We deliver groceries and meals in a housing district and want sidewalk delivery robots to take orders from the shop to the customer's door.
They will work on public pavements among pedestrians. We need 60 a year.

1. Carry 20 kg and at least 40 litres in one closed compartment, loaded from above over a rim no higher than 800 mm.
2. Stay within 700 mm wide, 850 mm long and 950 mm high with the lid shut, and within 70 kg empty.
3. Travel at 6 km/h on the level. Climb a 15 degree ramp fully laden, and stand on it without power.
4. Turn round on the spot within a circle of 1 m.
5. Keep all wheels loaded when one stands on a 30 mm upstand, and clear 50 mm between the wheels.
6. Work eight hours on a charge at a mean draw of 140 W. Our depot has 8 A chargers for 25.2 V lithium packs, with a two-contact M12 power plug.
7. Withstand rain and splashing to IP54.
8. Find its way by day and night, and notice people and obstacles on every side.
9. Unlock and open for the customer within 5 s, and shut again, without being touched. The closing lid may press on a hand with 50 N at most. Staff must be able to open a dead robot with a key.
10. Stand a push of 100 N, square to the open lid's edge, without tipping over when empty.
11. Let any passer-by stop it with one press. One person must be able to push a dead robot out of the way.
12. Let a depot fitter change the battery with hand tools, without taking the cargo space apart.
13. The builder is a small machine-building shop. It has no hard production moulds, and two fitters assemble each robot by hand.

The designer's answer:

**Design decisions**

1. **The turn on the spot sizes the wheels.** I reckon with the limits: 70 + 20 = 90 kg, or 221 N a wheel. With 210 mm tyres:
   - The ramp asks 90 × 9.81 × sin 15° × 0.105 / 4 = 6.0 N m a wheel.
   - Turning scrubs the tyres sideways. At a grip of 0.6 that is 132 N × 250/275 × 0.105 = 12.6 N m.
   - A front wheel climbing a 30 mm upstand needs 221 N × 0.0735 m = 16 N m for a moment.

2. **Skid steering.** Steered front wheels are the alternative. A 210 x 50 tyre turned 35 degrees sweeps 161 mm, which makes the robot 711 mm wide at a 550 mm track. Its turning centre lies 500 / tan 35° = 714 mm beside the inner rear wheel, so it can't turn within 1 m. Four fixed wheels on a 500 mm wheelbase turn within 0.92 m. The price is tyre wear and current in each turn.

3. **A motor and a brake inside each wheel.** Geared motors in the chassis would need jointed shafts, and would take the room before and behind the battery where the motor drivers lie.
   - The hub motor gives 14 N m rated and 30 N m peak, against 12.6 and 16. At 192 rpm it makes 7.6 km/h.
   - A spring-applied brake holds 8 N m without power, against 6.0.
   - The turned 6061 hub is also the rim. It runs on 6903 and 6905 bearings 45 mm apart. Scrub and weight put 132 × 105/45 + 110 = 420 N on one, against a static rating of about 2.5 kN.
   - The stainless axle stands still, and its 8.5 mm bore takes the lead. Its M14 nut gets only 20 N m: that is about 7 kN on the 53 mm² thread relief, or 136 MPa, where 303 steel yields near 240.

4. **Sprung corners.** On a rigid frame, one wheel on an upstand lifts another off the ground. Two equal arms, 100 mm long and 40 mm apart, keep each wheel upright through 35 mm of rise and 15 mm of droop.
   - The spring gives 7 to 8 N/mm at the wheel. A 30 mm upstand under one wheel moves each wheel 7.5 mm against its spring and shifts 60 N, so the lightest corner of a 60 kg robot, with its weight evenly spread, keeps 147 - 60 = 87 N.
   - Arms, carriers and towers are milled 6061. In a turn a lower arm takes about (132 × 125 + 221 × 49) / 40 = 680 N. Two 8 x 10 mm bushes share it at 4 MPa.

5. **A folded tray as the chassis.** A tube frame would need separate sealed boxes. A tray of 3 mm 5052 sheet is frame and box in one, and its floor cools the four motor drivers. Welded 8 mm doublers spread each tower's load. The battery lies low between the axles and comes out downward on its own plate. Above the deck it would raise the weight and lie under the cargo tub.

6. **A frame that carries, a skin that covers.** The 430 x 364 mm tub holds 44 litres and stands on a 4.76 mm aluminium floor. Seven posts carry this floor 94.5 mm above the deck, which leaves a bay for the electronics. Four 20 mm profiles hold the top ring. A one-piece shell would need one large tool, and a single knock would scrap all of it. Four ABS panels above and four bands below can be replaced singly. H-section rubber strips cover their upright seams and leave the edges room to grow.

7. **A fixed front roof and a lid behind it.** If the whole roof opened, the lidar and its cable would swing with it. Gas springs would open a lid but not shut it.
   - A 300 N actuator pulls on a crank. Its lever is 84 mm with the lid shut (25 N m) and 37 mm with it open (11 N m). The lid's weight asks about 6 N m when shut.
   - It needs 100 mm at 25 mm/s, or 4 s.
   - Two yokes and two struts close its force in a frame of their own.
   - A 1 N m servo turns the latch claw, which draws the lid down the last 2 to 3 mm. A dowel takes any pull on the lid off the servo.
   - Closing current is limited, and switch strips under the lid's sides stop it.

8. **Seeing, stopping and dead robots.** A lidar stands on the roof. A depth camera and two corner cameras look out in front and one camera behind. Six ultrasonic sensors cover the near ground on all sides. The roof's stop button drops two relays in series, which cut wheels, lid and latch and let the brakes close. A rear key switch opens the brakes from a standby battery. A cam lock pushes the claw open by hand, and the lid then lifts with (200 N × 0.084 m + 6) / 0.5 m = 46 N.

9. **Supply and cables.** The pack holds 25.2 V × 50 Ah = 1260 Wh, behind a 30 A fuse and an isolator. Each wheel has one screened 7 mm cable. It runs through the axle, dips into a trough in the lower arm at droop, and enters the tray by an elbow gland. Two sealed ducts lead from tray to deck. The cables of the front cameras and the lidar climb a front upright.

**Making, at 60 a year**

- Tray, deck, floor, ring and plates: laser-cut aluminium sheet, bent where needed. No press tools.
- Arms, carriers and towers: milled from 6061, with the pivot bores reamed.
- Hubs, covers, axles and pins: turned.
- Panels, bands, roof, lid and tub: vacuum formed ABS, which needs only soft tools and draft. The rear panel shares the front panel's tool, and the lid shares the roof's.
- Lugs, bosses, bezels and service cup: printed ABS, which bonds to the panels with solvent.
- Gaskets: cut from foam and rubber sheet.
- Bought: motors, brakes, bearings, dampers, tyres, battery, drivers, computer, sensors, actuator, servo, lock and switches.

**Assembly and service**

1. Weld bulkheads and doublers to the tray, coat it, and screw on the towers.
2. Build the wheels aside, then pin on arms, dampers and wheels.
3. Fit the noses and drivers, then the battery from below, then rails, hatch and deck.
4. Fit boards and computer, then the bands with their lamps and sensors.
5. Add cargo floor, uprights, cameras, actuator and top ring.
6. Bond the panels to lugs already screwed to the frame, which serves as the jig.
7. Lower the tub in, then fit lid, roof and lidar.

Ten screws release the battery, and the drivers come out through the same opening. With the tub out, windows in the cargo floor open the boards.

**Check against the brief**

The model that follows doesn't yet have the strips on the tub's rim or the larger pack asked for below. Both hold up its release.

- Cargo: met, 44 litres; the rim is 705 mm high with its seal. The 20 kg rest on the cargo floor. Even if all 196 N hung 87 mm out on its narrowest strip at a post (81 mm³), that would see 196 × 87 / 81 = 210 MPa, where 6061-T6 yields near 276.
- Size: met. 620 mm wide over the hub caps with the arms level, 733 mm long with the lid's grip, 852 mm high.
- Mass: to be tested; 60 kg estimated.
- Speed: met, 7.6 km/h.
- Ramp: met, 14 N m rated and 8 N m braked against 6.0.
- Turning circle: met, 0.92 m.
- Upstand: met, 87 N left on the lightest wheel with the weight evenly spread. Grip while climbing it is to be tested.
- Clearance: met, 75 mm at rest and 65 mm at full bump.
- Eight hours: not met by a worn pack, and to be tested with a new one. 90% of 1260 Wh at 140 W lasts 8.1 h, which leaves almost no margin for an aged pack. At 2% wear it gives 7.9 h, so a larger and heavier pack is needed, and a longer opening in the tray's floor to pass it; the pack's size depends on the wear at which the buyer will replace it.
- Charging: met, the two-contact M12 socket carries 12 A and its fuse 10 A, against 8 A.
- IP54: to be tested. The lid's seams are the weak place; a kerb on the top ring turns their water outward.
- Finding its way by day and night, and sensing on every side: to be tested. The roof hides the near ground from the lidar, so what the cameras and ultrasonic sensors miss there is to be mapped first.
- Opening: met, 4.2 s with the latch. It shuts untouched too: the lid stops 2 to 3 mm high, and the claw catches it up to 4 mm.
- Closing force: not met at the tub's front rim, and to be tested elsewhere. An estimated 12 N m gives 35 N where the switch strips end, 346 mm from the hinge. Nearer the hinge, safety rests on the strips. They miss the tub's front rim, where a hand 70 mm from the hinge would take 12 / 0.07 = 171 N. Switch strips must guard the tub's rim too, as far from the hinge as those under the lid's sides, and be tested there. How they lie beside the soft seal, so that fingers close them and the shut lid doesn't, is to be worked out.
- Push on the open lid: to be tested. The push tips with 122 N m. While the body stands level, the weight lies an estimated 236 mm behind the front axle and holds with 60 × 9.81 × 0.236 = 139 N m. As it all goes onto the front wheels, their springs dip 147 / 7.5 = 20 mm and the rear ones droop 15 mm, so the body leans by 35 in 500. The 40 kg on the springs, an estimated 280 mm above the axles, then move 20 mm forward. That costs 8 N m and leaves 131. A 450 mm wheelbase would turn within 0.88 m, but would hold only 115 N m. The longer one brings the scrub to 12.6 N m, still under the motors' rated 14. The push also presses the 300 N actuator into its end stop with 100 × 0.5 / 0.037 = 1350 N. Its maker must confirm that load, or the lid needs a stop of its own.
- Stop button: met, one press drops both relays.
- Key: met, it turns the claw 42 degrees where 32 free the striker, and 46 N lift the lid.
- Pushing a dead robot: to be tested. The key switch holds the brakes open for 20 minutes, but turning the empty robot scrubs with 60 × 9.81 × 0.6 × 0.25 = 88 N m. Pushed sideways near one end, it swings about the other axle, 0.55 m away, with 88 / 0.55 = 160 N. If one person can't manage that, it needs a push bar with more leverage.
- Battery change: met, from below with the robot on a stand.
- Tooling: met, no hard moulds. Whether two fitters keep up with 60 a year is to be timed on the first robot.
- Heat: there is no fan, so a summer day is to be tested. So is the glue at the panels' lugs, since ABS grows more than the frame.

design.py (build123d, millimetres) builds the pieces and their assembly, and ends with product, the parts list, where each made piece names the folder of its shop programs. Part 1 of 4:

FILE: design.py
"""Sidewalk delivery robot: a formed cargo body on a sprung four-wheel skid-steer base. The front is -y."""
import functools
from math import asin, atan2, copysign, cos, degrees, hypot, radians, sin, tan

from build123d import *


# Stock
SHEET, THIN, PLATE, CHEEK_T, ARM_T = 3.04, 1.9, 4.76, 7.94, 9.53
BEND_R, THIN_BEND_R = 4, 2.5
WALL = 3  # formed panels
GLUE = 0.2  # bond line
SEAM, SEAM_GASKET_T, SEAM_GASKET_INSET = 1, 1.2, 0.4  # under the roof and the lidar
PANEL_GAP, JOINT_W, JOINT_WEB, JOINT_LIP = 3, 16, 1, 0.8  # an H-section strip laps 6.5 over each upright edge, inside and out
WAIST_GAP, WAIST_GASKET_T = 2.6, 4
LEAD_IN = 0.4
SEAL_T, SEAL_SQUEEZE = 8, 2.4  # soft closed-cell EPDM foam, 3 kPa at this squeeze
CLEAR = {3: 3.4, 4: 4.5, 5: 5.5, 6: 6.6}  # ISO 273 medium
BUTTON_HEAD = {3: (5.7, 1.65, 2), 4: (7.6, 2.2, 2.5), 5: (9.5, 2.75, 3), 6: (10.5, 3.3, 4)}  # ISO 7380: across, high, key
CLINCH = {4: (5.4, 7.9, 2), 5: (6.4, 8.7, 2)}  # shank, body, height
INSERT_D, INSERT_L = 5, 8
STANDOFF_D, STANDOFF_L = 4.2, 12

# Wheels; along a wheel's own axis z runs outward from the middle of the tyre
TRACK, WHEELBASE = 550, 500
TYRE_D, TYRE_W = 210, 50
RIM_D, RIM_W, RIM_FLANGE_D, RIM_FLANGE = 160, 44, 168, 3
HUB_BORE, HUB_STEP, HUB_FLOOR, HUB_CAP = 140, 17.5, 21, 31.5
STACK_L, AIR_GAP_R, STATOR_WEB, STATOR_HUB_END = 32, 62.6, (4, 8), 15
BRAKE_D, BRAKE_BACK = 84, 3  # it lies inside the stator's ring
TERMINALS_Y, BRAKE_LEAD, READER_X = -34, (-24, -14), 26  # on the stator's outer face
STACK_Z = HUB_STEP - STACK_L / 2
HUB_PCD, HUB_SCREWS, HUB_TAP = 151, 6, 11
INNER_BEARING, OUTER_BEARING, SEAL = (25, 42, 9), (17, 30, 7), (25, 35, 7)  # 6905, 6903, DIN 3760 A
COVER_BOSS, COVER_FACE, COVER_BACK, COLLAR = -33, -25, -18.5, -16
ORING_BORE, ORING_CORD = 137.6, 1.5
AXLE_END, AXLE_THREAD_END, AXLE_SHOULDER, AXLE_FLATS, AXLE_BORE = -69, -58, -40, 17, 8.5  # M14 x 1.5
AXLE_PILOT, AXLE_SHOULDER_D, AXLE_FLAT_L, STATOR_SEAT = 16, 22, 6.5, 22
LEAD_SLOT, LEAD_SLOT_Z, AXLE_BORE_END, WHEEL_CABLE_D = (22, 7), 8.5, 11, 7
KEY_W, KEY_L, KEY_DEPTH, KEY_Z = 6, 22, 3.5, 4  # DIN 6885 A
INNER_SEAT, OUTER_SEAT = INNER_BEARING[1] - 0.02, OUTER_BEARING[1] - 0.02  # N7
INNER_JOURNAL, OUTER_JOURNAL, COLLAR_D = INNER_BEARING[0] - 0.02, OUTER_BEARING[0] - 0.02, 29  # g6: the standing rings slide on
OUTER_SEAT_FLOOR = HUB_FLOOR + OUTER_BEARING[2] + 0.1  # end play, so that the cover can't cramp the bearings
BOND_PLAY = 0.04  # of round seats that take retaining compound
HUB_OUTSIDE = [(RIM_D / 2 - 1, -RIM_W / 2), (RIM_D / 2, 1 - RIM_W / 2), (RIM_D / 2, RIM_W / 2), (RIM_FLANGE_D / 2, RIM_W / 2)]
HUB_CROWN = [(24, HUB_CAP), (30, 28), (73, TYRE_W / 2), (RIM_FLANGE_D / 2 - 1, TYRE_W / 2), (RIM_FLANGE_D / 2, TYRE_W / 2 - 1)]
HUB_INSIDE = [(HUB_BORE / 2 + LEAD_IN, -RIM_W / 2), (HUB_BORE / 2, LEAD_IN - RIM_W / 2), (HUB_BORE / 2, HUB_STEP), (HUB_BORE / 2 - 3, HUB_STEP), (HUB_BORE / 2 - 3, HUB_FLOOR),
              (OUTER_SEAT / 2 + LEAD_IN, HUB_FLOOR), (OUTER_SEAT / 2, HUB_FLOOR + LEAD_IN), (OUTER_SEAT / 2, OUTER_SEAT_FLOOR), (12, OUTER_SEAT_FLOOR)]
HUB_RELIEF = HUB_FLOOR + OUTER_BEARING[2] + 1
COVER_SPIGOT = [(24.5, COLLAR), (25, COLLAR - 0.5), (25, COVER_BACK), (HUB_BORE / 2 - 0.5, COVER_BACK), (HUB_BORE / 2 - 0.03, COVER_BACK - 0.47),
                (HUB_BORE / 2 - 0.03, -RIM_W / 2), (RIM_FLANGE_D / 2, -RIM_W / 2)]
COVER_CROWN = [(23, COVER_BOSS), (29, COVER_FACE), (RIM_FLANGE_D / 2 - 1, COVER_FACE), (RIM_FLANGE_D / 2, COVER_FACE + 1)]
COVER_INSIDE = [(INNER_SEAT / 2 + LEAD_IN, COLLAR), (INNER_SEAT / 2, COLLAR - LEAD_IN), (INNER_SEAT / 2, COVER_FACE),
                (SEAL[1] / 2 + LEAD_IN, COVER_FACE), (SEAL[1] / 2, COVER_FACE - 1), (SEAL[1] / 2, COVER_BOSS)]
AXLE_OUTER = [(8, HUB_FLOOR + 7), (OUTER_JOURNAL / 2, HUB_FLOOR + 6.5), (OUTER_JOURNAL / 2, HUB_FLOOR), (10.2, HUB_FLOOR), ((STATOR_SEAT - BOND_PLAY) / 2, HUB_FLOOR - 2),
              ((STATOR_SEAT - BOND_PLAY) / 2, COLLAR + 2), (COLLAR_D / 2, COLLAR + 2), (COLLAR_D / 2, COLLAR)]
SEAL_LEAD_IN = [(AXLE_SHOULDER_D / 2, COVER_BOSS), (INNER_JOURNAL / 2, COVER_BOSS + 3)]  # ISO 6194; the lip passes clear over the flats
AXLE_INNER = [(6, AXLE_END), (7, AXLE_END + 1), (7, AXLE_THREAD_END + 3), (7.5, AXLE_THREAD_END + 3), (AXLE_PILOT / 2 - 0.02, AXLE_THREAD_END + 3.5),
              (AXLE_PILOT / 2 - 0.02, AXLE_SHOULDER), (AXLE_SHOULDER_D / 2 - LEAD_IN, AXLE_SHOULDER), (AXLE_SHOULDER_D / 2, AXLE_SHOULDER + 1),
              *SEAL_LEAD_IN, (INNER_JOURNAL / 2, COLLAR), (COLLAR_D / 2, COLLAR)]

# Suspension, as on the right side
PIVOT_X, ARM_L, ARM_GAP, ARM_DROOP = 129, 100, 40, 15
BUMP, DROOP = 20, 9  # degrees: 50 mm at the wheel
CARRIER_X = PIVOT_X + ARM_L * cos(radians(ARM_DROOP))
PIVOT_Z = TYRE_D / 2 + ARM_GAP / 2 + ARM_L * sin(radians(ARM_DROOP))
ARM_H, ARM_W, KNUCKLE_W, FORK_W, FORK_R = 18, 60, 36, 38.3, 5
UPPER_WEB, LOWER_WEB, ARM_WINDOW = (18, 80), (18, 72), (28, 52)
TROUGH_DEPTH, TROUGH_R, TROUGH_EDGE = 9, 2.3, 1  # in the lower arm's web
DAMPER_LUG, LUG_R, DAMPER_TOP = (72, 20), 8, (130, 219)
CLEVIS_W, CLEVIS_GAP, EYE_W = 28, 12.4, 12
PIN_D, PIN_PLAY, PIN_HEAD, CLIP_GROOVE = 8, 0.04, (13, 2.5), (6, 0.8)  # groove for DIN 6799
PIN_END_PLAY, PIN_TIP = 0.3, 3.5
BUSH_D, BUSH_FLANGE = 10, 15
CARRIER_FACE = TRACK / 2 + COVER_BOSS - 1 - CARRIER_X
CARRIER_BACK, CARRIER_SEAT, CARRIER_SLOT = -10, TRACK / 2 + AXLE_SHOULDER - CARRIER_X, AXLE_FLATS + 0.1
SPRING_D, SPRING_WIRE, SPRING_COILS, SPRING_SAG = 30, 4.1, 6.5, 9  # 8 N/mm at the wheel
SPRING_TOP, SPRING_FOOT = 19, 16
TOWER_SCREWS = [(y, z) for z in (154, 196) for y in (-10, 10)]  # the lower pair pulls close to the tray's floor
TOWER_T, TOWER_TAP = 10, 10.5
DOUBLER = (100, 78)  # welded behind each tower, from the tray's floor to its flange
BUMP_STOP_D, BUMP_STOP_L, SEAT_SPIGOT = 17, 13, 3  # it takes the last 11 mm of the wheel's travel

# Chassis
TRAY_W, TRAY_L, TRAY_Z, TRAY_TOP, TRAY_FLANGE_W = 220, 620, 141, 234, 330
TRAY_FLOOR = TRAY_Z + SHEET
TRAY_PATH = [(s * x, z) for s in (-1, 1) for x, z in [((TRAY_W - SHEET) / 2, TRAY_Z + SHEET / 2), ((TRAY_W - SHEET) / 2, TRAY_TOP - SHEET / 2),
                                                      (TRAY_FLANGE_W / 2, TRAY_TOP - SHEET / 2)][::s]]
BULKHEAD_EAR = 12
BUMPER_W, BUMPER_H, BUMPER_SCREW_X, BUMPER_SCREW_Z = 216, 26, 71, 152
NOSE_W, NOSE_CHIN_W, NOSE_Z, NOSE_KNEE, NOSE_TOP, NOSE_DEPTH = 336, 276, 168, 208, 252, 36
NOSE_BOSS_X, NOSE_BOSS_Z = 80, 208
GLAND_Y, GLAND_Z, GLAND_HOLE = 105, 164, 16.2  # M16 x 1.5
ELBOW_R, ELBOW_OUT, ELBOW_L, ELBOW_DIP = 12, 18, 36, 20  # it points toward its wheel and down
HATCH_W, GASKET_T, GASKET_SQUEEZE, SPACER_D = 262, 3, 1, 8  # foam, with a spacer at each screw
HATCH_Z = TRAY_TOP + GASKET_T - GASKET_SQUEEZE
HATCH_SCREWS = [(x, y) for x in (-124, 124) for y in (-289, -96, 96, 289)]
DUCT_Y, DUCT_D, DUCT_BORE, GROMMET_HOLE, GROMMET_LIP = 200, 32, 26, 40, 2.5
RAIL, RAIL_X, RAIL_L = 30, 148, 540  # slot 8 profile
RAIL_SCREWS = [(x, y) for x in (-RAIL_X, RAIL_X) for y in (-170, 0, 170)]
DECK_SCREWS = [(x, y) for x in (-RAIL_X, RAIL_X) for y in (-250, -20, 60, 250)]
T_SLOT = {30: ([(4, 15), (4, 12.8), (8, 12.8), (8, 9.6), (4.4, 6)], 6.8), 20: ([(3, 10), (3, 8.2), (5.5, 8.2), (5.5, 6.7), (2.8, 4)], 4.2)}  # half slot, core hole
BELLY, BELLY_OPENING = (204, 324), (168, 288)
BELLY_TOP = TRAY_Z - GASKET_T + GASKET_SQUEEZE
BELLY_SCREWS = [(x, y) for x in (-93, 93) for y in (-153, -51, 51, 153)] + [(0, -153), (0, 153)]
BATTERY, BATTERY_PAD, BATTERY_SQUEEZE = (160, 230, 80), 3, 1  # 7 x 10 cells 21700
BATTERY_Z = BELLY_TOP + BATTERY_PAD - BATTERY_SQUEEZE
STRAP_X, STRAP_W, STRAP_SCREW_Y = 50, 24, 131
STRAP_PATH = [(s * y, z) for s in (-1, 1) for y, z in [(BATTERY[1] / 2 + 3, BATTERY_Z - BELLY_TOP + BATTERY[2] - THIN / 2), (BATTERY[1] / 2 + 3, THIN / 2),
                                                       (STRAP_SCREW_Y + 9, THIN / 2)][::s]]
DRIVER, DRIVER_X, DRIVER_Y = (62, 76, 26), 50, 236
DRIVER_TAPS, DRIVER_TAP = [(-22, 0), (22, 0)], 9  # screwed from under the tray, a driver comes out through the battery's opening
TIE_MOUNT_H, FUSE_STUD, ISOLATOR_STUD, ISOLATOR_L = 5, 15, 11, 24
UNIT_FOOT, UNIT_EAR = 3, 6  # mounting flange of the bought boxes

# Body: four bowed sides with round corners; every level is this outline, inset
HALF_W, HALF_L = 280, 365
BOW_R, SIDE_R, CORNER_R = 900, 4500, 100
PANEL_SEAM_Y = 225
BAND_Z, WAIST_Z, SHELL_TOP, CROWN_Z = 255, 360, 695, 750
BAND_LEAN, SHELL_LEAN = 14.5, 1.2
BAND_ROUND, BAND_BASE = 35, 246
ROOF_INSET, ROOF_ROUND, ROOF_START = 6, 88, 17  # the edge is an ellipse from this angle up
LID_SEAM_Y, LID_GAP, LID_Z = -132, 5, 699.5  # so close to the hinge that the cross seam never opens over 5
GRIP_W, GRIP_H, GRIP_OUT, GRIP_IN = 40, 13, 3, 18
WINDOW, WINDOW_Z, WINDOW_LAP = (462, 60), 588, 10
PANE, PORT_X, PORT_D, VENT_X, VENT_D = (101, 36), 188, 27, 217, 8
LAMP, LAMP_X, LAMP_Z, LAMP_FLOOR = (124, 30), 136, 325, 22
LENS, LENS_DROP = (102, 7, 6), 3
LAMP_BOARD, LAMP_SCREW_X, LAMP_BOARD_Y = (126, 16), 58, 30
RANGER, RANGER_X, RANGER_Z = (42, 22), 137, 288
SERVICE, SERVICE_Z, SERVICE_FLOOR = (122, 54), 311, 44
ISOLATOR_X, CHARGE_X, RELEASE_X, PANEL_HOLES, SOCKET_L, RELEASE_L = -30, 12, 45, (22.3, 16.2), 12, 20
REAR_CAMERA_L = 24
LUG_W, SHELL_LUG_H, SHELL_LUG_REACH, BAND_LUG_INSET, BAND_LUG_FOOT, LID_LUG_INSET = 30, 13, 15, 52, 11, 33
BAND_LUG_W = 24

# Frame
DECK_Z, DECK_INSET = TRAY_TOP + RAIL, 32
DECK_TOP = DECK_Z + SHEET
FLOOR_POST_L, POST_D, POST_TAP = 94.5, 14, 13
FLOOR_Z = DECK_TOP + FLOOR_POST_L
FLOOR_TOP = FLOOR_Z + PLATE
FLOOR_POSTS = [(s * x, y) for x, y in ((205, -268), (98, 30), (225, 205)) for s in (-1, 1)] + [(-104, -160)]  # the last stands by the lid's drive
FLOOR_WINDOWS = [(0, 20, 168, 148), (-168, -2, 114, 132), (-25, -185, 80, 50), (0, 225, 170, 170), (-202, -158, 64, 124), (175, -125, 104, 220), (-170, 138, 90, 84),
                 (170, 115, 90, 130), (-20, -282, 130, 86), (135, 280, 56, 56)]  # middle, width, length; the first two lie over the boards
DRAINS, DRAIN_HOLE = [(x, y) for x in (-215, 215) for y in (-240, 240)], 8
RING_TOP = SHELL_TOP - SEAM_GASKET_T / 2
RING_Z = RING_TOP - SHEET
UPRIGHT, UPRIGHT_L = 20, RING_Z - FLOOR_TOP  # slot 6 profile
UPRIGHTS = [(s * x, y) for x, y in ((225, -280), (246, 190)) for s in (-1, 1)]
TOP_GASKET_INSET, KERB_W, KERB_H, KERB_PLAY, KERB_Y = 17, 6, 4, 0.5, -135.5
KERB_SQUEEZE, LEAD_NOTCH, LEAD_NOTCH_X = 1, 3, 238
TUB, TUB_Y, TUB_R, TUB_FLOOR_R, TUB_DRAFT, TUB_FLANGE = (430, 364), 108, 60, 25, 3, 23
TUB_SCREWS = [(s * (TUB[0] / 2 + 17), TUB_Y + y) for s in (-1, 1) for y in (-105, 105)]
PAD, PAD_Z = (240, 220, 10), 520
TUB_DEPTH = RING_TOP - FLOOR_TOP - PAD[2] - WALL
LINER_Z, LINER_INSET = RING_TOP + WALL + SEAL_T - SEAL_SQUEEZE, 15.5
LINER_TOP = LINER_Z + THIN
LINER_Y, RIB_Y = -116, -100
CAMERA_BAR_H, CAMERA_STEP = 40, 31
CAMERA_BAR_Y = UPRIGHTS[0][1] - UPRIGHT / 2
CAMERA_BAR_PATH = [(s * x, y - SHEET / 2) for s in (-1, 1) for x, y in [(70, -CAMERA_STEP), (70, 0), (236, 0)][::s]]
DEPTH_SCREW_X, CAMERA_SCREW_X = 35, 13

# Roof fittings
LIDAR_Y, LIDAR_D, LIDAR_BASE, LIDAR_BAND, LIDAR_CAP = -245, 77, 34, 46, 18
LIDAR_PCD, LIDAR_CABLE_HOLE, SEAT_D = 56, 24, 136
SEAT_Z = CROWN_Z + SEAM
PLINTH_D, PLINTH_TOP_D, PLINTH_SHOULDER, PLINTH_H = 172, 161, 24, 34
PLINTH_SCREWS, PLINTH_GRIP = [(-57, -10), (57, -10), (0, 58)], 4
ROOF_SCREWS = [(-172, -150), (172, -150)]
ROOF_POSTS = [(x, LIDAR_Y + y) for x, y in PLINTH_SCREWS] + ROOF_SCREWS
ROOF_POST_L = CROWN_Z - WALL - RING_TOP
STOP_AT, STOP_HOLE, STOP_TRAVEL = (162, -220), 16.2, 4
AERIAL, AERIAL_AT = (56, 60, 20), (-176, -250)  # under the plastic roof; the top ring is its ground plane

# Lid drive and latch
HINGE_X, HINGE_Y, HINGE_Z, LID_OPEN = 110, -144, 733, 75
CHEEK_H, CHEEK_X, CHEEK_FOOT, CHEEK_SCREWS = HINGE_Z - RING_TOP, (CLEVIS_W - CHEEK_T) / 2, (-6, 29), (3, 22)
CRANK = (-89, -2)
ARM_SCREWS, PLATE_TAP = (80, 250, 420), 11
YOKE_Y, YOKE_W = -129, 42
STRUTS = [(-146, YOKE_Y), (-36, YOKE_Y)]
STRUT_L = UPRIGHT_L - 2 * CHEEK_T
ACTUATOR_FOOT = (HINGE_Y + sum(CHEEK_SCREWS), FLOOR_TOP + CHEEK_T + CHEEK_H)  # its cheeks face forward, on the same holes as the hinge's
LATCH_Y, LATCH_Z, LATCH_OPEN = 326, 655, 60
STRIKER_BAR, LATCH_PLAY = 19, 0.3
BEARER_X, BEARER_W, DOWEL, DOWEL_SEAT = 17, 26, (6, 26), 6.03
BEARER_SCREWS = [(BEARER_X + CHEEK_T / 2, LATCH_Y + y) for y in (-7, 7)]
HORN_TOP, HORN_SCREW = 17, 7
SERVO_X = -SHEET / 2 - HORN_TOP
SERVO_MID, SERVO_SCREWS = -10.1, [(-10.1 + x, y) for x in (-24.75, 24.75) for y in (-5, 5)]
LATCH_PATH = [(-72, RING_Z - SHEET / 2), (SERVO_X - SHEET / 2, RING_Z - SHEET / 2), (SERVO_X - SHEET / 2, LATCH_Z - 43)]
LATCH_SCREWS = [(-62, LATCH_Y), (-36, LATCH_Y)]
STRIKER_PATH = [(LATCH_Y + 17, LINER_Z - THIN / 2), (LATCH_Y, LINER_Z - THIN / 2), (LATCH_Y, LATCH_Z + 13)]
STRIKER_SCREWS = [(-8, LATCH_Y + 12), (8, LATCH_Y + 12)]
STRIKER_WAY, STRIKER_WAY_Y = (31, 19), LATCH_Y + 5.5
LATCH_SEAL, LATCH_SEAL_AT = (56, 33.5, 12), (3, LATCH_Y + 4.25)
ACTUATOR_STROKE, ACTUATOR_SPARE = 110, 2  # the lid uses 100; 2 are spare when it is open, 8 when it is shut
EDGE, EDGE_Y = (9, 2.5), (-118, 202)  # safety edges under the lid's sides
LID_SENSOR, LID_SENSOR_AT, LID_MAGNET = (23, 14, 6), (-135, LATCH_Y), (10, 4)
CLAW_TAIL, CLAW_TAIL_W, CLAW_TAIL_ANGLE = 24, 6, -25
LOCK_X, LOCK_Z, LOCK_D, LOCK_FLATS, LOCK_L, LOCK_SQUARE, LOCK_CAM, LOCK_TURN = 22, 651, 16, 14, 12, 6, (30, 14, 2), 90

# Electrics on the deck
BOARD_T, BOARD_Z, BOARD_EDGE, BOARD_R, BOARD_HOLE = 1.6, DECK_Z + STANDOFF_L, 5, 3, 3.2
POWER_BOARD, POWER_AT = (160, 140), (0, 20)
CONTROL_BOARD, CONTROL_AT = (100, 120), (-165, -2)
COMPUTER, COMPUTER_AT = (110, 120, 52), (140, -115)
ROUTER, ROUTER_AT = (74, 84, 28), (165, 135)
FUSE_BOX, FUSE_AT = (22, 54, 12), (70, 210)
SPEAKER, SPEAKER_AT = (50, 50, 24), (-200, -170)
RESISTOR, RESISTOR_AT = (28, 98, 24), (-105, 195)
STANDBY, STANDBY_AT = (48, 84, 40), (-198, 145)
PLUGS = {"XT60": (15.9, 8.6, 8), "MR30": (12.1, 5.9, 6), "Mini-Fit 2x4": (18.4, 10, 9), "JST XH 3": (10.2, 6, 6), "SMA": (9.4, 9.4, 5), "Micro-Fit 2x1": (7.3, 4.4, 6), "JST PH 12": (26.2, 4.9, 4.5), "JST PH 4": (10.2, 4.9, 4.5),
         "JST PH 3": (8.2, 4.9, 4.5), "JST PH 2": (6.2, 4.9, 4.5), "RJ45": (13.9, 13.4, 13), "USB-A": (13, 5.5, 12), "USB-C": (9, 3.4, 6.5), "M12 8": (12, 12, 9)}  # socket: wide, high, deep
FRONT, REAR, UP, DOWN, LEFT, RIGHT = (0, -1, 0), (0, 1, 0), (0, 0, 1), (0, 0, -1), (-1, 0, 0), (1, 0, 0)
SOCKETS = {  # plug, mouth and way out, on the unit itself
    "Battery": {"power": ("XT60", (0, BATTERY[1] / 2, 40), REAR), "data": ("JST PH 3", (-22, BATTERY[1] / 2, 40), REAR)},
    "Motor driver": {"phases": ("MR30", (-16, 38, 16), REAR), "sensors": ("JST PH 12", (12, 38, 16), REAR), "supply": ("Mini-Fit 2x4", (0, 20, 26), UP)},
    "Computer": {"lidar": ("RJ45", (30, -60, 22), FRONT), "right": ("USB-A", (8, -60, 22), FRONT),
                 "depth": ("USB-A", (-14, -60, 22), FRONT), "left": ("USB-A", (-36, -60, 22), FRONT), "rear": ("USB-A", (-8, 60, 16), REAR),
                 "router": ("RJ45", (20, 60, 16), REAR), "power": ("Micro-Fit 2x1", (-36, 60, 28), REAR), "can": ("JST PH 3", (-55, -15, 22), LEFT), "audio": ("JST PH 2", (-55, 15, 22), LEFT)},
    "Router": {"lan": ("RJ45", (0, -42, 16), FRONT), "aerial": ("SMA", (25, -42, 16), FRONT)},
    "Standby battery": {"io": ("JST XH 3", (STANDBY[0] / 2, -20, 24), RIGHT)},
    "Speaker": {"audio": ("JST PH 2", (0, 25, 14), REAR)},
    "Depth camera": {"usb": ("USB-C", (0, 0, 0), DOWN)},
    "Corner camera": {"usb": ("USB-C", (0, 0, 0), DOWN)},
    "Range sensor": {"io": ("JST PH 4", (0, 0, -13), DOWN)},
    "Lidar base": {"lan": ("M12 8", (0, 0, 0), DOWN)},
}


def swung(point, angle):
    """A point of a plane, turned anticlockwise about its origin."""
    c, s = cos(radians(angle)), sin(radians(angle))
    return point[0] * c - point[1] * s, point[0] * s + point[1] * c


def damper_foot(rise=0):
    x, z = swung(DAMPER_LUG, rise - ARM_DROOP)
    return PIVOT_X + x, PIVOT_Z + z


def damper_length(rise=0):
    return hypot(damper_foot(rise)[0] - DAMPER_TOP[0], damper_foot(rise)[1] - DAMPER_TOP[1])


def crank_tip(angle=0):
    y, z = swung(CRANK, angle)
    return HINGE_Y + y, HINGE_Z + z


def actuator_length(angle=0):
    return hypot(crank_tip(angle)[0] - ACTUATOR_FOOT[0], crank_tip(angle)[1] - ACTUATOR_FOOT[1])


DAMPER_L = damper_length()
DAMPER_IN, DAMPER_OUT = DAMPER_L - damper_length(BUMP), damper_length(-DROOP) - DAMPER_L
SPRING_L = DAMPER_L - SPRING_TOP - SPRING_FOOT
ACTUATOR_L = actuator_length()
ACTUATOR_SHORTEST = actuator_length(LID_OPEN) - ACTUATOR_SPARE
ON_BASE, HANGING = (Align.CENTER, Align.CENTER, Align.MIN), (Align.CENTER, Align.CENTER, Align.MAX)


# Shapes and places that several pieces share

def facing(point, way, across=None):
    """The place at a point whose z axis runs that way."""
    return Location(Plane(point, x_dir=across or (REAR if abs(Vector(way).X) > 0.9 else RIGHT), z_dir=way))


def end_wall(x, turn=0):
    """The place on the front (turn 180: rear) of the body's outline, with y pointing inward."""
    return Rot(0, 0, turn) * Pos(0, BOW_R - HALF_L) * Rot(0, 0, degrees(asin(x / BOW_R))) * Pos(0, -BOW_R)


def side_wall(side, y):
    return Rot(0, 0, 90 * side) * Pos(0, SIDE_R - HALF_W) * Rot(0, 0, degrees(asin(side * y / SIDE_R))) * Pos(0, -SIDE_R)


def round_the_body(x, y):
    """Two places on each of the front, rear, right and left walls."""
    return [end_wall(s * x, turn) for turn in (0, 180) for s in (-1, 1)] + [side_wall(side, s * y) for side in (1, -1) for s in (-1, 1)]


def band_inset(z, wall=0):
    return (WAIST_Z - z) * tan(radians(BAND_LEAN)) + wall / cos(radians(BAND_LEAN))


def shell_inset(z, wall=0):
    return (z - WAIST_Z) * tan(radians(SHELL_LEAN)) + wall


def roof_curve(wall, angles):
    """Inset and height along the roof's elliptical edge, a wall's thickness under the skin."""
    a, b, rows = ROOF_ROUND / cos(radians(ROOF_START)), (CROWN_Z - SHELL_TOP) / (1 - sin(radians(ROOF_START))), []
    for t in map(radians, angles):
        normal = hypot(b * cos(t), a * sin(t))
        rows.append((ROOF_INSET + ROOF_ROUND - a * cos(t) + wall * b * cos(t) / normal, CROWN_Z - b * (1 - sin(t)) - wall * a * sin(t) / normal))
    return rows


def spots(places):
    return [(p.position.X, p.position.Y) for p in places]


def ears(size, centre=(0, 0)):
    """The two screws of a bought box."""
    return [(centre[0] + s * (size[0] / 2 + UNIT_EAR), centre[1]) for s in (-1, 1)]


def board_holes(size, centre=(0, 0)):
    across = (-1, 0, 1) if size[0] > 120 else (-1, 1)
    return [(centre[0] + i * (size[0] / 2 - BOARD_EDGE), centre[1] + j * (size[1] / 2 - BOARD_EDGE)) for i in across for j in (-1, 1)]


BAND_LUGS = [p * Pos(0, BAND_LUG_INSET, DECK_TOP) for p in round_the_body(186, 85)]
FOOT_LUGS = [p * Pos(0, shell_inset(FLOOR_TOP, WALL) + SHELL_LUG_REACH, FLOOR_TOP) for p in round_the_body(140, 150)]
HEAD_LUGS = [p * Pos(0, shell_inset(RING_Z - SHELL_LUG_H, WALL) + SHELL_LUG_REACH, RING_Z - SHELL_LUG_H) for p in round_the_body(93, 150)]
LID_LUGS = [p * Pos(0, LID_LUG_INSET, LINER_TOP) for p in [side_wall(s, y) for s in (1, -1) for y in (-75, 70, 220)] + [end_wall(x, 180) for x in (-110, -36, 36, 110)]]
DRIVERS = [(s * DRIVER_X, e * DRIVER_Y) for e in (-1, 1) for s in (1, -1)]
DRIVER_SCREWS = [(x + u, y + v) for x, y in DRIVERS for u, v in DRIVER_TAPS]
STRAP_SCREWS = [(x, y) for x in (-STRAP_X, STRAP_X) for y in (-STRAP_SCREW_Y, STRAP_SCREW_Y)]
DECK_UNITS = [(COMPUTER, COMPUTER_AT), (ROUTER, ROUTER_AT), (FUSE_BOX, FUSE_AT), (SPEAKER, SPEAKER_AT), (RESISTOR, RESISTOR_AT), (STANDBY, STANDBY_AT)]
UNIT_SCREWS = [spot for size, centre in DECK_UNITS for spot in ears(size, centre)]
AERIAL_SCREWS = ears(AERIAL, AERIAL_AT)
BOARD_SCREWS = board_holes(POWER_BOARD, POWER_AT) + board_holes(CONTROL_BOARD, CONTROL_AT)
HINGE_CHEEK_SCREWS = [(x + s * CHEEK_X, HINGE_Y + y) for x in (-HINGE_X, HINGE_X) for s in (-1, 1) for y in CHEEK_SCREWS]
YOKE_SCREWS = HINGE_CHEEK_SCREWS[:4]
HINGE_ARM_SCREWS = [(x, HINGE_Y + y) for x in (-HINGE_X, HINGE_X) for y in ARM_SCREWS]
DUCTS = [(0, -DUCT_Y), (0, DUCT_Y)]
EDGE_GROMMETS = [(222, -180), (-222, -180)]
RING_GROMMETS = [(0, LIDAR_Y), STOP_AT, *EDGE_GROMMETS]


@functools.cache
def plan(inset):
    """The body's outline seen from above."""
    with BuildSketch() as outline:
        Rectangle(3 * HALF_W, 3 * HALF_L)
        for s in (-1, 1):
            with Locations((0, s * (BOW_R - HALF_L))):
                Circle(BOW_R - inset, mode=Mode.INTERSECT)
            with Locations(Pos(s * (SIDE_R - HALF_W), 0) * Rot(0, 0, 90)):
                Circle(SIDE_R - inset, mode=Mode.INTERSECT)
        fillet(outline.vertices(), CORNER_R - inset)
    return outline.face()


@functools.cache
def shell_body(wall, past=0):
    with BuildPart() as body:
        loft([Pos(0, 0, z) * plan(shell_inset(z, wall)) for z in (WAIST_Z + SEAM / 2 - past, SHELL_TOP - SEAM / 2 + past)])
    return body.part


@functools.cache
def band_body(wall, past=0):
    with BuildPart() as body:
        loft([Pos(0, 0, z) * plan(band_inset(z, wall)) for z in (BAND_BASE + wall, WAIST_Z + SEAM / 2 - WAIST_GAP + past)])
        fillet(body.faces().sort_by(Axis.Z)[0].edges(), BAND_ROUND - wall)
    return body.part


@functools.cache
def roof_body(wall):
    with BuildPart() as body:
        loft([Pos(0, 0, z) * plan(inset) for inset, z in roof_curve(wall, range(10, 91, 8))])
    return body.part


@functools.cache
def nose_body(wall, past=0):
    """Stands on the bulkhead's face, y = 0, and narrows toward its front."""
    with BuildPart() as body:
        for depth in (-past, NOSE_DEPTH - wall):
            inset = wall + depth * tan(radians(6))
            with BuildSketch(Plane.XZ.offset(depth)) as outline:
                half = [(NOSE_CHIN_W / 2, NOSE_Z), (NOSE_W / 2, NOSE_KNEE), (NOSE_W / 2, NOSE_TOP)]
                Polygon(*half, *[(-x, z) for x, z in half[::-1]], align=None)
                if inset:
                    offset(amount=-inset, kind=Kind.INTERSECTION)
                fillet(outline.vertices().filter_by_position(Axis.Y, 0, NOSE_KNEE + 10), 25 - inset)
                fillet(outline.vertices().group_by(Axis.Y)[-1], 20 - inset)
        loft()
        fillet(body.faces().sort_by(Axis.Y)[0].edges(), 14 - wall)
    return body.part


@functools.cache
def tub_body(wall, past=0):
    """The cargo space, grown by a wall; z = 0 is the top ring's face."""
    with BuildPart() as body:
        with BuildSketch(Plane.XY.offset(past)):
            grown = wall + past * tan(radians(TUB_DRAFT))
            RectangleRounded(TUB[0] + 2 * grown, TUB[1] + 2 * grown, TUB_R + grown)
        extrude(amount=-TUB_DEPTH - wall - past, taper=TUB_DRAFT)
        fillet(body.faces().sort_by(Axis.Z)[0].edges(), TUB_FLOOR_R + wall)
    return body.part


def bent_section(path, thickness, radius):
    """The section of a sheet whose middle runs along the path."""
    with BuildSketch() as section:
        with BuildLine():
            FilletPolyline(*path, radius=radius + thickness / 2)
        trace(line_width=thickness)
    return section.sketch


def turned(*outline):
    """The solid that an outline of (radius, z) sweeps about z."""
    with BuildPart() as solid:
        with BuildSketch(Plane.XZ):
            Polygon(*outline, align=None)
        revolve(axis=Axis.Z)
    return solid.part


def reamed(d, length):
    """A through bore about the origin with a lead-in at both mouths."""
    r, h = d / 2, length / 2
    return turned((0, -h), (r + LEAD_IN, -h), (r, LEAD_IN - h), (r, h - LEAD_IN), (r + LEAD_IN, h), (0, h))


def pierce(d, places):
    """Round holes in the sketch that is being drawn."""
    with Locations(*places):
        Circle(d / 2, mode=Mode.SUBTRACT)


def blind_taps(d, core, depth, places):
    """Tapped holes below the given places in the part that is being built, drilled three pitches deeper."""
    with Locations(*places):
        Cylinder(d / 2, depth, align=HANGING, mode=Mode.SUBTRACT)
        Cylinder(core / 2, depth + 3 * (d - core), align=HANGING, mode=Mode.SUBTRACT)


def sockets(unit):
    for plug, mouth, way in SOCKETS[unit].values():
        with Locations(facing(mouth, way)):
            wide, high, deep = PLUGS[plug]
            Box(wide, high, deep, align=HANGING, mode=Mode.SUBTRACT)
            with Locations((0, 0, -1)):  # the contacts
                Box(0.7 * wide, 0.7, deep - 1, align=HANGING)


def on_window(x):
    """On the window's outer face, square to it."""
    point, normal = min(shell_body(WALL + GLUE).find_intersection_points(Axis((x, 0, WINDOW_Z), FRONT)), key=lambda hit: hit[0].Y)
    return facing(point, normal, tuple(Vector(UP).cross(normal)))


def on_rear_panel(x, z):
    """On the rear panel's outer face, square to it."""
    return end_wall(-x, 180) * Pos(0, shell_inset(z), z) * Rot(90 - SHELL_LEAN, 0, 0)


# Skin

def end_of(outer, inner):
    with BuildPart() as panel:
        add(outer)
        add(inner, mode=Mode.SUBTRACT)
        split(bisect_by=Plane.XZ.offset(PANEL_SEAM_Y + PANEL_GAP / 2))
        split(bisect_by=Plane.XY.offset(BAND_Z))
    return panel.part


def side_of(outer, inner):
    with BuildPart() as panel:
        add(outer)
        add(inner, mode=Mode.SUBTRACT)
        with Locations((HALF_W, 0, BAND_Z)):
            Box(HALF_W, 2 * PANEL_SEAM_Y - PANEL_GAP, SHELL_TOP, align=ON_BASE, mode=Mode.INTERSECT)
    return panel.part


def rear_openings():
    with BuildSketch() as openings:
        with Locations((-LOCK_X, LOCK_Z)):
            Circle(LOCK_D / 2 + 0.4)
            Rectangle(LOCK_FLATS + 0.4, 2 * LOCK_D, mode=Mode.INTERSECT)
        fillet(openings.vertices(), 5)
        with Locations((0, WINDOW_Z)):
            Circle(PANEL_HOLES[0] / 2)
    return openings.sketch


def make_rear_panel():
    with BuildPart() as panel:
        add(end_of(shell_body(0), shell_body(WALL, 5)))
        extrude(Plane.XZ * rear_openings(), HALF_L + 5, mode=Mode.SUBTRACT)
    return panel.part


def make_side_panel():
    return side_of(shell_body(0), shell_body(WALL, 5))


def body_gasket(outer, inner, thickness):
    """A flat ring between two insets of the body's outline."""
    with BuildPart() as gasket:
        with BuildSketch():
            add(plan(outer))
            add(plan(inner), mode=Mode.SUBTRACT)
        extrude(amount=thickness)
    return gasket.part


def make_waist_gasket():
    return body_gasket(SEAM_GASKET_INSET, 3 * WALL, WAIST_GASKET_T)


def make_top_gasket():
    return body_gasket(shell_inset(SHELL_TOP, SEAM_GASKET_INSET), TOP_GASKET_INSET, SEAM_GASKET_T)  # laps from the top ring onto the panels


def make_deck_seal():
    return body_gasket(DECK_INSET + 0.5, DECK_INSET + 10.5, SEAL_T)  # the bands' lips close on it


def make_rain_kerb():
    """Stands on the top ring round all its openings, higher than the top gasket: rain from the lid's seams runs off outward."""
    bay = (LATCH_SCREWS[0][0] - 5, BEARER_X + CHEEK_T + 2)
    with BuildPart() as kerb:
        with BuildSketch():
            with Locations((0, KERB_Y)):
                Rectangle(2 * HALF_W, KERB_W)
            with Locations((-HINGE_X, HINGE_Y + 28), (HINGE_X, HINGE_Y - 5)):  # the hinges' necks close on these
                Rectangle(CLEVIS_W + 2 * KERB_W, 40)
            for grown, mode in ((KERB_W, Mode.ADD), (KERB_PLAY, Mode.SUBTRACT)):
                with Locations((0, TUB_Y)):
                    RectangleRounded(TUB[0] + 2 * (TUB_FLANGE + grown), TUB[1] + 2 * (TUB_FLANGE + grown), TUB_R + TUB_FLANGE + grown, mode=mode)
                with Locations((sum(bay) / 2, LATCH_Y - 5)):
                    RectangleRounded(bay[1] - bay[0] + 2 * grown, 40 + 2 * grown, 3 + grown, mode=mode)
                with Locations(*[(x - copysign(6, x), y) for x, y in UPRIGHTS[2:]]):
                    SlotCenterToCenter(12, 10 + 2 * grown, mode=mode)
            with Locations(*STRUTS):
                Circle(5 + KERB_W)
                Circle(5, mode=Mode.SUBTRACT)
            with Locations(*[(x, HINGE_Y + sum(CHEEK_FOOT) / 2) for x, _ in HINGE_CHEEK_SCREWS[::2]]):
                Rectangle(CHEEK_T, CHEEK_FOOT[1] - CHEEK_FOOT[0], mode=Mode.SUBTRACT)
            with Locations(LATCH_SEAL_AT):
                Rectangle(LATCH_SEAL[0], LATCH_SEAL[1] + 2, mode=Mode.SUBTRACT)
            add(plan(TOP_GASKET_INSET + 0.3), mode=Mode.INTERSECT)
        extrude(amount=KERB_H)
    return kerb.part


def joining_strip(body):
    """An H-section, as it would stand in the middle of the right side; the panels' edges slide in its grooves as they shrink and grow."""
    with BuildPart() as strip:
        for outer, inner, wide in ((-JOINT_LIP, 0, JOINT_W), (-JOINT_LIP / 2, WALL + JOINT_LIP / 2, JOINT_WEB), (WALL, WALL + JOINT_LIP, JOINT_W)):
            with BuildPart():
                add(body(outer))
                with Locations((HALF_W, 0, BAND_Z)):
                    Box(HALF_W, wide, SHELL_TOP, align=ON_BASE, mode=Mode.INTERSECT)
                add(body(inner, 5), mode=Mode.SUBTRACT)
    return strip.part


def make_seam_gasket():
    return joining_strip(shell_body)


def window_opening():
    with BuildSketch() as opening:
        with Locations((0, WINDOW_Z)):
            SlotOverall(*WINDOW)
    return opening.sketch


def make_front_panel():
    with BuildPart() as panel:
        add(end_of(shell_body(0), shell_body(WALL, 5)))
        extrude(Plane.XZ * window_opening(), HALF_L + 5, mode=Mode.SUBTRACT)
    return panel.part


def camera_openings():
    with BuildSketch() as openings:
        with Locations((0, WINDOW_Z)):
            RectangleRounded(*PANE, 5)
            with GridLocations(2 * PORT_X, 0, 2, 1):
                Circle(PORT_D / 2)
    return openings.sketch


def make_window():
    with BuildPart() as window:
        add(shell_body(WALL + GLUE))
        add(shell_body(2 * WALL + GLUE, 5), mode=Mode.SUBTRACT)
        with Locations((0, -HALF_L, WINDOW_Z)):
            Box(WINDOW[0] + 2 * WINDOW_LAP - 6, HALF_L, WINDOW[1] + 2 * WINDOW_LAP, mode=Mode.INTERSECT)
        extrude(Plane.XZ * camera_openings(), HALF_L + 5, mode=Mode.SUBTRACT)
        with Locations(on_window(-VENT_X), on_window(VENT_X)):
            Cylinder(VENT_D / 2, 4 * WALL, mode=Mode.SUBTRACT)
    return window.part


def make_centre_pane():
    with BuildPart() as pane:
        with BuildSketch():
            RectangleRounded(PANE[0] - 2 * GLUE, PANE[1] - 2 * GLUE, 5 - GLUE)
        extrude(amount=WALL)
    return pane.part


def make_port_pane():
    with BuildPart() as pane:
        Cylinder(PORT_D / 2 - GLUE, WALL, align=ON_BASE)
    return pane.part


def band_openings(rear):
    with BuildSketch() as openings:
        for size, x, z in ((LAMP, LAMP_X, LAMP_Z), (RANGER, RANGER_X, RANGER_Z)):
            x *= 1 - band_inset(z, WALL) / BOW_R
            with Locations((-x, z), (x, z)):
                SlotOverall(*size)
        if rear:
            with Locations((0, SERVICE_Z)):
                RectangleRounded(*SERVICE, 12)
    return openings.sketch


def band_end(rear):
    with BuildPart() as band:
        add(end_of(band_body(0), band_body(WALL, 5)))
        extrude(Plane.XZ * band_openings(rear), HALF_L + 5, mode=Mode.SUBTRACT)
    return band.part


def make_front_band():
    return band_end(False)


def make_rear_band():
    return band_end(True)


def side_opening():
    with BuildSketch() as opening:
        with Locations((0, RANGER_Z)):
            SlotOverall(*RANGER)
    return opening.sketch


def make_side_band():
    with BuildPart() as band:
        add(side_of(band_body(0), band_body(WALL, 5)))
        extrude(Plane.YZ * side_opening(), HALF_W + 5, mode=Mode.SUBTRACT)
    return band.part


def make_band_gasket():
    return joining_strip(band_body)


def lidar_opening():
    with BuildSketch() as opening:
        with Locations((0, LIDAR_Y)):
            SlotOverall(LIDAR_PCD + 16, LIDAR_CABLE_HOLE)
    return opening.sketch


def make_roof():
    with BuildPart() as roof:
        add(roof_body(0))
        add(roof_body(WALL), mode=Mode.SUBTRACT)
        split(bisect_by=Plane.XY.offset(SHELL_TOP + SEAM / 2))
        split(bisect_by=Plane.XZ.offset(-LID_SEAM_Y))
        with BuildSketch(Plane.XY.offset(CROWN_Z)):
            add(lidar_opening())
            with Locations(*ROOF_POSTS):
                Circle(CLEAR[5] / 2)
            with Locations(STOP_AT):
                Circle(STOP_HOLE / 2)
        extrude(amount=2 * WALL, both=True, mode=Mode.SUBTRACT)
    return roof.part


def make_lid():
    with BuildPart() as lid:
        add(roof_body(0))
        add(roof_body(WALL), mode=Mode.SUBTRACT)
        split(bisect_by=Plane.XY.offset(LID_Z))
        split(bisect_by=Plane.XZ.offset(-LID_SEAM_Y - LID_GAP), keep=Keep.BOTTOM)
    return lid.part


def make_plinth():
    """Its skirt runs down to the roof's curved front; z = 0 is the roof's crown."""
    foot, top, mouth = PLINTH_D / 2, PLINTH_TOP_D / 2, LIDAR_D / 2 + 0.5
    with BuildPart() as plinth:
        with BuildSketch(Plane.XZ) as section:
            Polygon((foot + 2, -30), (foot, 0), (top, PLINTH_SHOULDER + 2), (mouth, PLINTH_H), (mouth, PLINTH_H - WALL), (top - 2.5, PLINTH_SHOULDER - 0.5),
                    (foot - WALL, 0), (foot + 2 - WALL, -30), align=None)
            fillet(section.vertices().sort_by_distance((top, PLINTH_SHOULDER + 2))[0], 7)
            fillet(section.vertices().sort_by_distance((top - 2.5, PLINTH_SHOULDER - 0.5))[0], 4)
        revolve(axis=Axis.Z)
        add(Pos(0, -LIDAR_Y, 0.5 - CROWN_Z) * roof_body(0), mode=Mode.SUBTRACT)
        with Locations(*[(x, y, SEAM + SHEET) for x, y in PLINTH_SCREWS]):
            Cylinder(7.5, PLINTH_SHOULDER + 0.6, align=ON_BASE)
            Cylinder(CLEAR[5] / 2, PLINTH_H, align=ON_BASE, mode=Mode.SUBTRACT)
            with Locations((0, 0, PLINTH_GRIP)):
                Cylinder(5.25, PLINTH_H, align=ON_BASE, mode=Mode.SUBTRACT)
    return plinth.part


def make_nose_cover():
    with BuildPart() as nose:
        add(nose_body(0, -SEAM / 2))
        add(nose_body(WALL, 5), mode=Mode.SUBTRACT)
    return nose.part


def make_nose_boss():
    with BuildPart() as boss:  # z = 0 bears on the bulkhead, the flange is bonded into the nose
        depth = NOSE_DEPTH - WALL
        add(turned((0, -depth), (15, -depth), (15, 2 - depth), (8, 9 - depth), (8, 0), (0, 0)))
        Cylinder(INSERT_D / 2, INSERT_L + 3, align=HANGING, mode=Mode.SUBTRACT)
    return boss.part


def make_lamp_bezel():
    """Bonded behind the band's opening; y = 0 is the body's outline."""
    with BuildPart() as bezel:
        with BuildSketch(Plane.XZ.offset(-LAMP_BOARD_Y)):
            SlotOverall(LAMP[0] + 8, LAMP[1] + 8)
        extrude(amount=LAMP_BOARD_Y)
        add(Pos(0, HALF_L, -LAMP_Z) * band_body(WALL + GLUE), mode=Mode.INTERSECT)
        with BuildSketch(Plane.XZ.offset(-6)):
            SlotOverall(LAMP[0] + 2, LAMP[1] + 2)
        with BuildSketch(Plane.XZ.offset(-LAMP_FLOOR)):
            with Locations((0, -LENS_DROP)):
                SlotOverall(LENS[0] + 10, LENS[1] + 10)
        loft(mode=Mode.SUBTRACT)
        with BuildSketch(Plane.XZ.offset(-LAMP_BOARD_Y)):
            with Locations((0, -LENS_DROP)):
                SlotOverall(LENS[0] + 2 * GLUE, LENS[1] + 2 * GLUE)
        extrude(amount=LAMP_BOARD_Y, mode=Mode.SUBTRACT)
        with Locations(*[facing((x, LAMP_BOARD_Y, -LENS_DROP), REAR) for x in (-LAMP_SCREW_X, LAMP_SCREW_X)]):
            Cylinder(1.15, 8.5, align=HANGING, mode=Mode.SUBTRACT)
    return bezel.part


def make_lamp_lens():
    with BuildPart() as lens:
        with BuildSketch():
            SlotOverall(*LENS[:2])
        extrude(amount=LENS[2])
    return lens.part


def make_service_cup():
    """Holds the isolator, the charging socket and the brake release behind the rear band."""
    with BuildPart() as cup:
        with BuildSketch(Plane.XZ.offset(-SERVICE_FLOOR - WALL)):
            RectangleRounded(SERVICE[0] + 10, SERVICE[1] + 10, 17)
            pierce(PANEL_HOLES[0], [(ISOLATOR_X, 0)])
            pierce(PANEL_HOLES[1], [(CHARGE_X, 0), (RELEASE_X, 0)])
        extrude(amount=SERVICE_FLOOR)
        add(Pos(0, HALF_L, -SERVICE_Z) * band_body(WALL + GLUE), mode=Mode.INTERSECT)
        with BuildSketch(Plane.XZ.offset(-SERVICE_FLOOR)):
            RectangleRounded(*SERVICE, 12)
        extrude(amount=SERVICE_FLOOR, mode=Mode.SUBTRACT)
    return cup.part


def make_band_lug():
    high = 26
    wall = [(band_inset(DECK_TOP + z, WALL + GLUE) - BAND_LUG_INSET, z) for z in (high, 5)]
    with BuildPart() as lug:
        with BuildSketch(Plane.YZ):
            Polygon((wall[1][0] + 3, 0), (7, 0), (8, 1), (8, BAND_LUG_FOOT), (-8, BAND_LUG_FOOT), (wall[0][0] + 5, high), *wall, align=None)
        extrude(amount=BAND_LUG_W / 2, both=True)
        Hole(INSERT_D / 2)
    return lug.part


def make_shell_lug():
    face = GLUE - SHELL_LUG_REACH
    with BuildPart() as lug:
        with BuildSketch(Plane.YZ):
            Polygon((face, 0), (7, 0), (7, SHELL_LUG_H), (face + SHELL_LUG_H * tan(radians(SHELL_LEAN)), SHELL_LUG_H), align=None)
        extrude(amount=LUG_W / 2, both=True)
        chamfer(lug.edges().filter_by(Axis.X).group_by(Axis.Y)[-1], 1.5)
        Hole(INSERT_D / 2)
    return lug.part


def make_lid_lug():
    with BuildPart() as lug:
        with BuildSketch(Plane.YZ):
            with BuildLine():
                skin = Spline(*[(inset - LID_LUG_INSET, z - LINER_TOP) for inset, z in roof_curve(WALL + GLUE, range(18, 51, 8))])
                Polyline(skin @ 1, (8, (skin @ 1).Y), (8, (skin @ 0).Y), skin @ 0)
            make_face()
            Rectangle(60, SHELL_LUG_H, align=(Align.CENTER, Align.MIN), mode=Mode.INTERSECT)
        extrude(amount=LUG_W / 2, both=True)
        Hole(INSERT_D / 2)
    return lug.part


def make_lid_grip():
    """A lip on the lid's rear edge, to lift it by hand; z = 0 is the liner's top."""
    with BuildPart() as grip:
        with BuildSketch(Plane.YZ):
            with BuildLine():
                skin = Spline(*[(inset, z - LINER_TOP) for inset, z in roof_curve(-GLUE, range(24, 37, 4))])
                Polyline(skin @ 1, skin @ 1 + (-2, 0), (-GRIP_OUT, 4), (-GRIP_OUT, (skin @ 0).Y), skin @ 0)
            make_face()
            Rectangle(2 * GRIP_IN, GRIP_H, align=(Align.CENTER, Align.MIN), mode=Mode.INTERSECT)
        extrude(amount=GRIP_W / 2, both=True)
        fillet(grip.edges().filter_by(Axis.X).group_by(Axis.Y)[0], 1.5)
    return grip.part


def make_tub():
    with BuildPart() as tub:
        with BuildSketch():
            RectangleRounded(TUB[0] + 2 * TUB_FLANGE, TUB[1] + 2 * TUB_FLANGE, TUB_R + TUB_FLANGE)
            pierce(CLEAR[4], [(x, y - TUB_Y) for x, y in TUB_SCREWS])
        extrude(amount=WALL)
        add(tub_body(WALL))
        add(tub_body(0, 2 * WALL), mode=Mode.SUBTRACT)
    return tub.part


def make_tub_pad():
    with BuildPart() as pad:  # insulation
        with BuildSketch():
            RectangleRounded(*PAD[:2], 10)
        extrude(amount=PAD[2])
    return pad.part


def make_rim_seal():
    with BuildPart() as seal:
        with BuildSketch():
            RectangleRounded(TUB[0] + 24, TUB[1] + 24, TUB_R + 12)
            RectangleRounded(TUB[0] + 4, TUB[1] + 4, TUB_R + 2, mode=Mode.SUBTRACT)
        extrude(amount=SEAL_T)
    return seal.part


def make_latch_seal():
    """Stands in the kerb round the striker's way, and the liner closes on it."""
    with BuildPart() as seal:
        with BuildSketch():
            with Locations(LATCH_SEAL_AT):
                Rectangle(*LATCH_SEAL[:2])
            with Locations((0, STRIKER_WAY_Y)):
                RectangleRounded(*STRIKER_WAY, 1, mode=Mode.SUBTRACT)
            with Locations((BEARER_X + 2, LATCH_Y + 1)):  # over the bearer's screws
                RectangleRounded(12, 20, 3, mode=Mode.SUBTRACT)
        extrude(amount=LATCH_SEAL[2])
    return seal.part


# Chassis

def make_tray(drilled=True):
    """The towers' screw holes lie close to a bend, and are drilled after it."""
    with BuildPart() as tray:
        extrude(Plane.XZ * bent_section(TRAY_PATH, SHEET, BEND_R), TRAY_L / 2 - PLATE, both=True)
        with BuildSketch():
            RectangleRounded(*BELLY_OPENING, 6)
            with Locations(*HATCH_SCREWS, *BELLY_SCREWS):
                Circle(CLINCH[4][0] / 2)
            with Locations(*DRIVER_SCREWS):
                Circle(CLEAR[4] / 2)
            with Locations(*RAIL_SCREWS):
                Circle(CLEAR[6] / 2)
        extrude(amount=TRAY_TOP, mode=Mode.SUBTRACT)
        with BuildSketch(Plane.YZ):
            if drilled:
                with GridLocations(WHEELBASE, 0, 2, 1), Locations(*TOWER_SCREWS):
                    Circle(CLEAR[6] / 2)
            with Locations((-GLAND_Y, GLAND_Z), (GLAND_Y, GLAND_Z)):
                Circle(GLAND_HOLE / 2)
        extrude(amount=TRAY_W, both=True, mode=Mode.SUBTRACT)
    return tray.part

def make_bulkhead():
    """Caps the tray's end. Its ears cover the flanges' bends, and its top edge, dressed flush with them, closes the hatch gasket's seat."""
    half = [(TRAY_W / 2, TRAY_Z), (TRAY_W / 2, TRAY_TOP - BULKHEAD_EAR), (HATCH_W / 2, TRAY_TOP - BULKHEAD_EAR), (HATCH_W / 2, TRAY_TOP)]
    with BuildPart() as bulkhead:
        with BuildSketch() as outline:
            Polygon(*half, *[(-x, z) for x, z in half[::-1]], align=None)
            fillet(outline.vertices().group_by(Axis.Y)[1], BEND_R)
            fillet(outline.vertices().group_by(Axis.Y)[0], BEND_R + SHEET)
            pierce(CLINCH[5][0], [(x, BUMPER_SCREW_Z) for x in (-BUMPER_SCREW_X, BUMPER_SCREW_X)])
            pierce(CLEAR[5], [(x, NOSE_BOSS_Z) for x in (-NOSE_BOSS_X, NOSE_BOSS_X)])
        extrude(amount=PLATE)
    return bulkhead.part


def make_doubler():
    with BuildPart() as doubler:
        with BuildSketch():
            with Locations((0, (TRAY_Z + TRAY_TOP) / 2)):
                RectangleRounded(*DOUBLER, 8)
            pierce(CLEAR[6], TOWER_SCREWS)
        extrude(amount=CHEEK_T)
    return doubler.part


def make_bumper_bar():
    with BuildPart() as bar:
        with BuildSketch():
            RectangleRounded(BUMPER_W, BUMPER_H, 5, align=(Align.CENTER, Align.MIN))
            pierce(CLEAR[5], [(x, BUMPER_SCREW_Z - TRAY_Z) for x in (-BUMPER_SCREW_X, BUMPER_SCREW_X)])
        extrude(amount=PLATE)
    return bar.part


def make_hatch():
    with BuildPart() as hatch:
        with BuildSketch():
            RectangleRounded(HATCH_W, TRAY_L, 6)
            pierce(CLEAR[4], HATCH_SCREWS)
            pierce(GROMMET_HOLE, DUCTS)
        extrude(amount=SHEET)
    return hatch.part


def make_hatch_gasket():
    with BuildPart() as gasket:
        with BuildSketch():
            RectangleRounded(HATCH_W, TRAY_L, 6)
            RectangleRounded(TRAY_W + 8, TRAY_L - 20, 6, mode=Mode.SUBTRACT)
            pierce(SPACER_D, HATCH_SCREWS)
        extrude(amount=GASKET_T)
    return gasket.part


def make_belly_plate():
    """The battery is strapped to it, and comes out with it from below."""
    with BuildPart() as plate:
        with BuildSketch():
            RectangleRounded(*BELLY, 9)
            pierce(CLEAR[4], BELLY_SCREWS)
            pierce(CLINCH[5][0], STRAP_SCREWS)
        extrude(amount=SHEET)
    return plate.part


def make_belly_gasket():
    with BuildPart() as gasket:
        with BuildSketch():
            RectangleRounded(*BELLY, 9)
            RectangleRounded(*BELLY_OPENING, 6, mode=Mode.SUBTRACT)
            pierce(SPACER_D, BELLY_SCREWS)
        extrude(amount=GASKET_T)
    return gasket.part


def make_battery_strap():
    with BuildPart() as strap:
        extrude(Plane.YZ * bent_section(STRAP_PATH, THIN, THIN_BEND_R), STRAP_W / 2, both=True)
        with GridLocations(0, 2 * STRAP_SCREW_Y, 1, 2):
            Hole(CLEAR[5] / 2)
    return strap.part


def make_battery_pad():
    with BuildPart() as pad:
        with BuildSketch():
            RectangleRounded(BATTERY[0] - 10, BATTERY[1] - 10, 8)
        extrude(amount=BATTERY_PAD)
    return pad.part


def slotted_outline(size):
    """The corners of a square profile with a T-slot in each side."""
    half = T_SLOT[size][0]
    side = [(size / 2 - 1, size / 2), *half, *[(-x, y) for x, y in half[::-1]], (1 - size / 2, size / 2)]
    return [swung(point, turn) for turn in (0, 90, 180, 270) for point in side]


def make_rail():
    with BuildPart() as rail:
        with BuildSketch():
            Polygon(*slotted_outline(RAIL), align=None)
            Circle(T_SLOT[RAIL][1] / 2, mode=Mode.SUBTRACT)
        extrude(amount=RAIL_L)
    return rail.part


def tapped_profile(length):
    with BuildPart() as profile:
        with BuildSketch():
            Polygon(*slotted_outline(UPRIGHT), align=None)
            Circle(T_SLOT[UPRIGHT][1] / 2, mode=Mode.SUBTRACT)
        extrude(amount=length)
        with Locations((0, 0, 0), (0, 0, length)):
            Cylinder(2.5, 2 * POST_TAP, mode=Mode.SUBTRACT)
    return profile.part


def make_upright():
    return tapped_profile(UPRIGHT_L)


def make_strut():
    return tapped_profile(STRUT_L)


DUCT_L = 39
DUCT_OUTSIDE = [(DUCT_D / 2 - 1, -DUCT_L), (DUCT_D / 2, 2 - DUCT_L), (DUCT_D / 2, 0), (19, 0), (19, 3)]


def make_cable_duct():
    r = DUCT_BORE / 2
    return turned(*DUCT_OUTSIDE, (r + 1, 3), (r, 2), (r, 1 - DUCT_L), (r + 1, -DUCT_L))


# Suspension

def make_tower():
    """Carries both arms and the damper; the tray rests on its ledge."""
    wall, face, foot, top = TRAY_W / 2, PIVOT_X + 11, PIVOT_Z - ARM_GAP - 11, DAMPER_TOP[1] + 10
    with BuildPart() as tower:
        with BuildSketch(Plane.XZ) as side:
            corners = [(wall, foot, 6), (face, foot, 11), (face, PIVOT_Z + 11, 11), (wall + TOWER_T, PIVOT_Z + 11, 7), (wall + TOWER_T, top - 20, 7), (face, top - 20, 9.5),
                       (face, top, 9.5), (wall + 5, top, 0), (wall, top - 5, 0), (wall, TRAY_Z, 6.5), (wall - 12, TRAY_Z, 0), (wall - 12, TRAY_Z - 12, 4), (wall, TRAY_Z - 12, 7)]
            Polygon(*[c[:2] for c in corners], align=None)
            for x, z, radius in corners:
                if radius:
                    fillet(side.vertices().sort_by_distance((x, z))[0], radius)
        extrude(amount=KNUCKLE_W / 2, both=True)
        with BuildSketch(Plane.YZ.offset(wall + TOWER_T)):
            with Locations((0, DAMPER_TOP[1])):
                Rectangle(KNUCKLE_W, 40)
                Rectangle(CLEVIS_W, 40, mode=Mode.SUBTRACT)
                Rectangle(CLEVIS_GAP, 40)
        extrude(amount=30, mode=Mode.SUBTRACT)
        with Locations(*[facing((PIVOT_X, 0, z), REAR) for z in (PIVOT_Z, PIVOT_Z - ARM_GAP)]):
            add(reamed(PIN_D, KNUCKLE_W), mode=Mode.SUBTRACT)
        with Locations(facing((DAMPER_TOP[0], 0, DAMPER_TOP[1]), REAR)):
            Hole(PIN_D / 2)
        blind_taps(6, 5, TOWER_TAP, [facing((wall, y, z), LEFT) for y, z in TOWER_SCREWS[:2]])
        with Locations(*[facing((wall, y, z), RIGHT) for y, z in TOWER_SCREWS[2:]]):
            Hole(3, TOWER_T)
    return tower.part
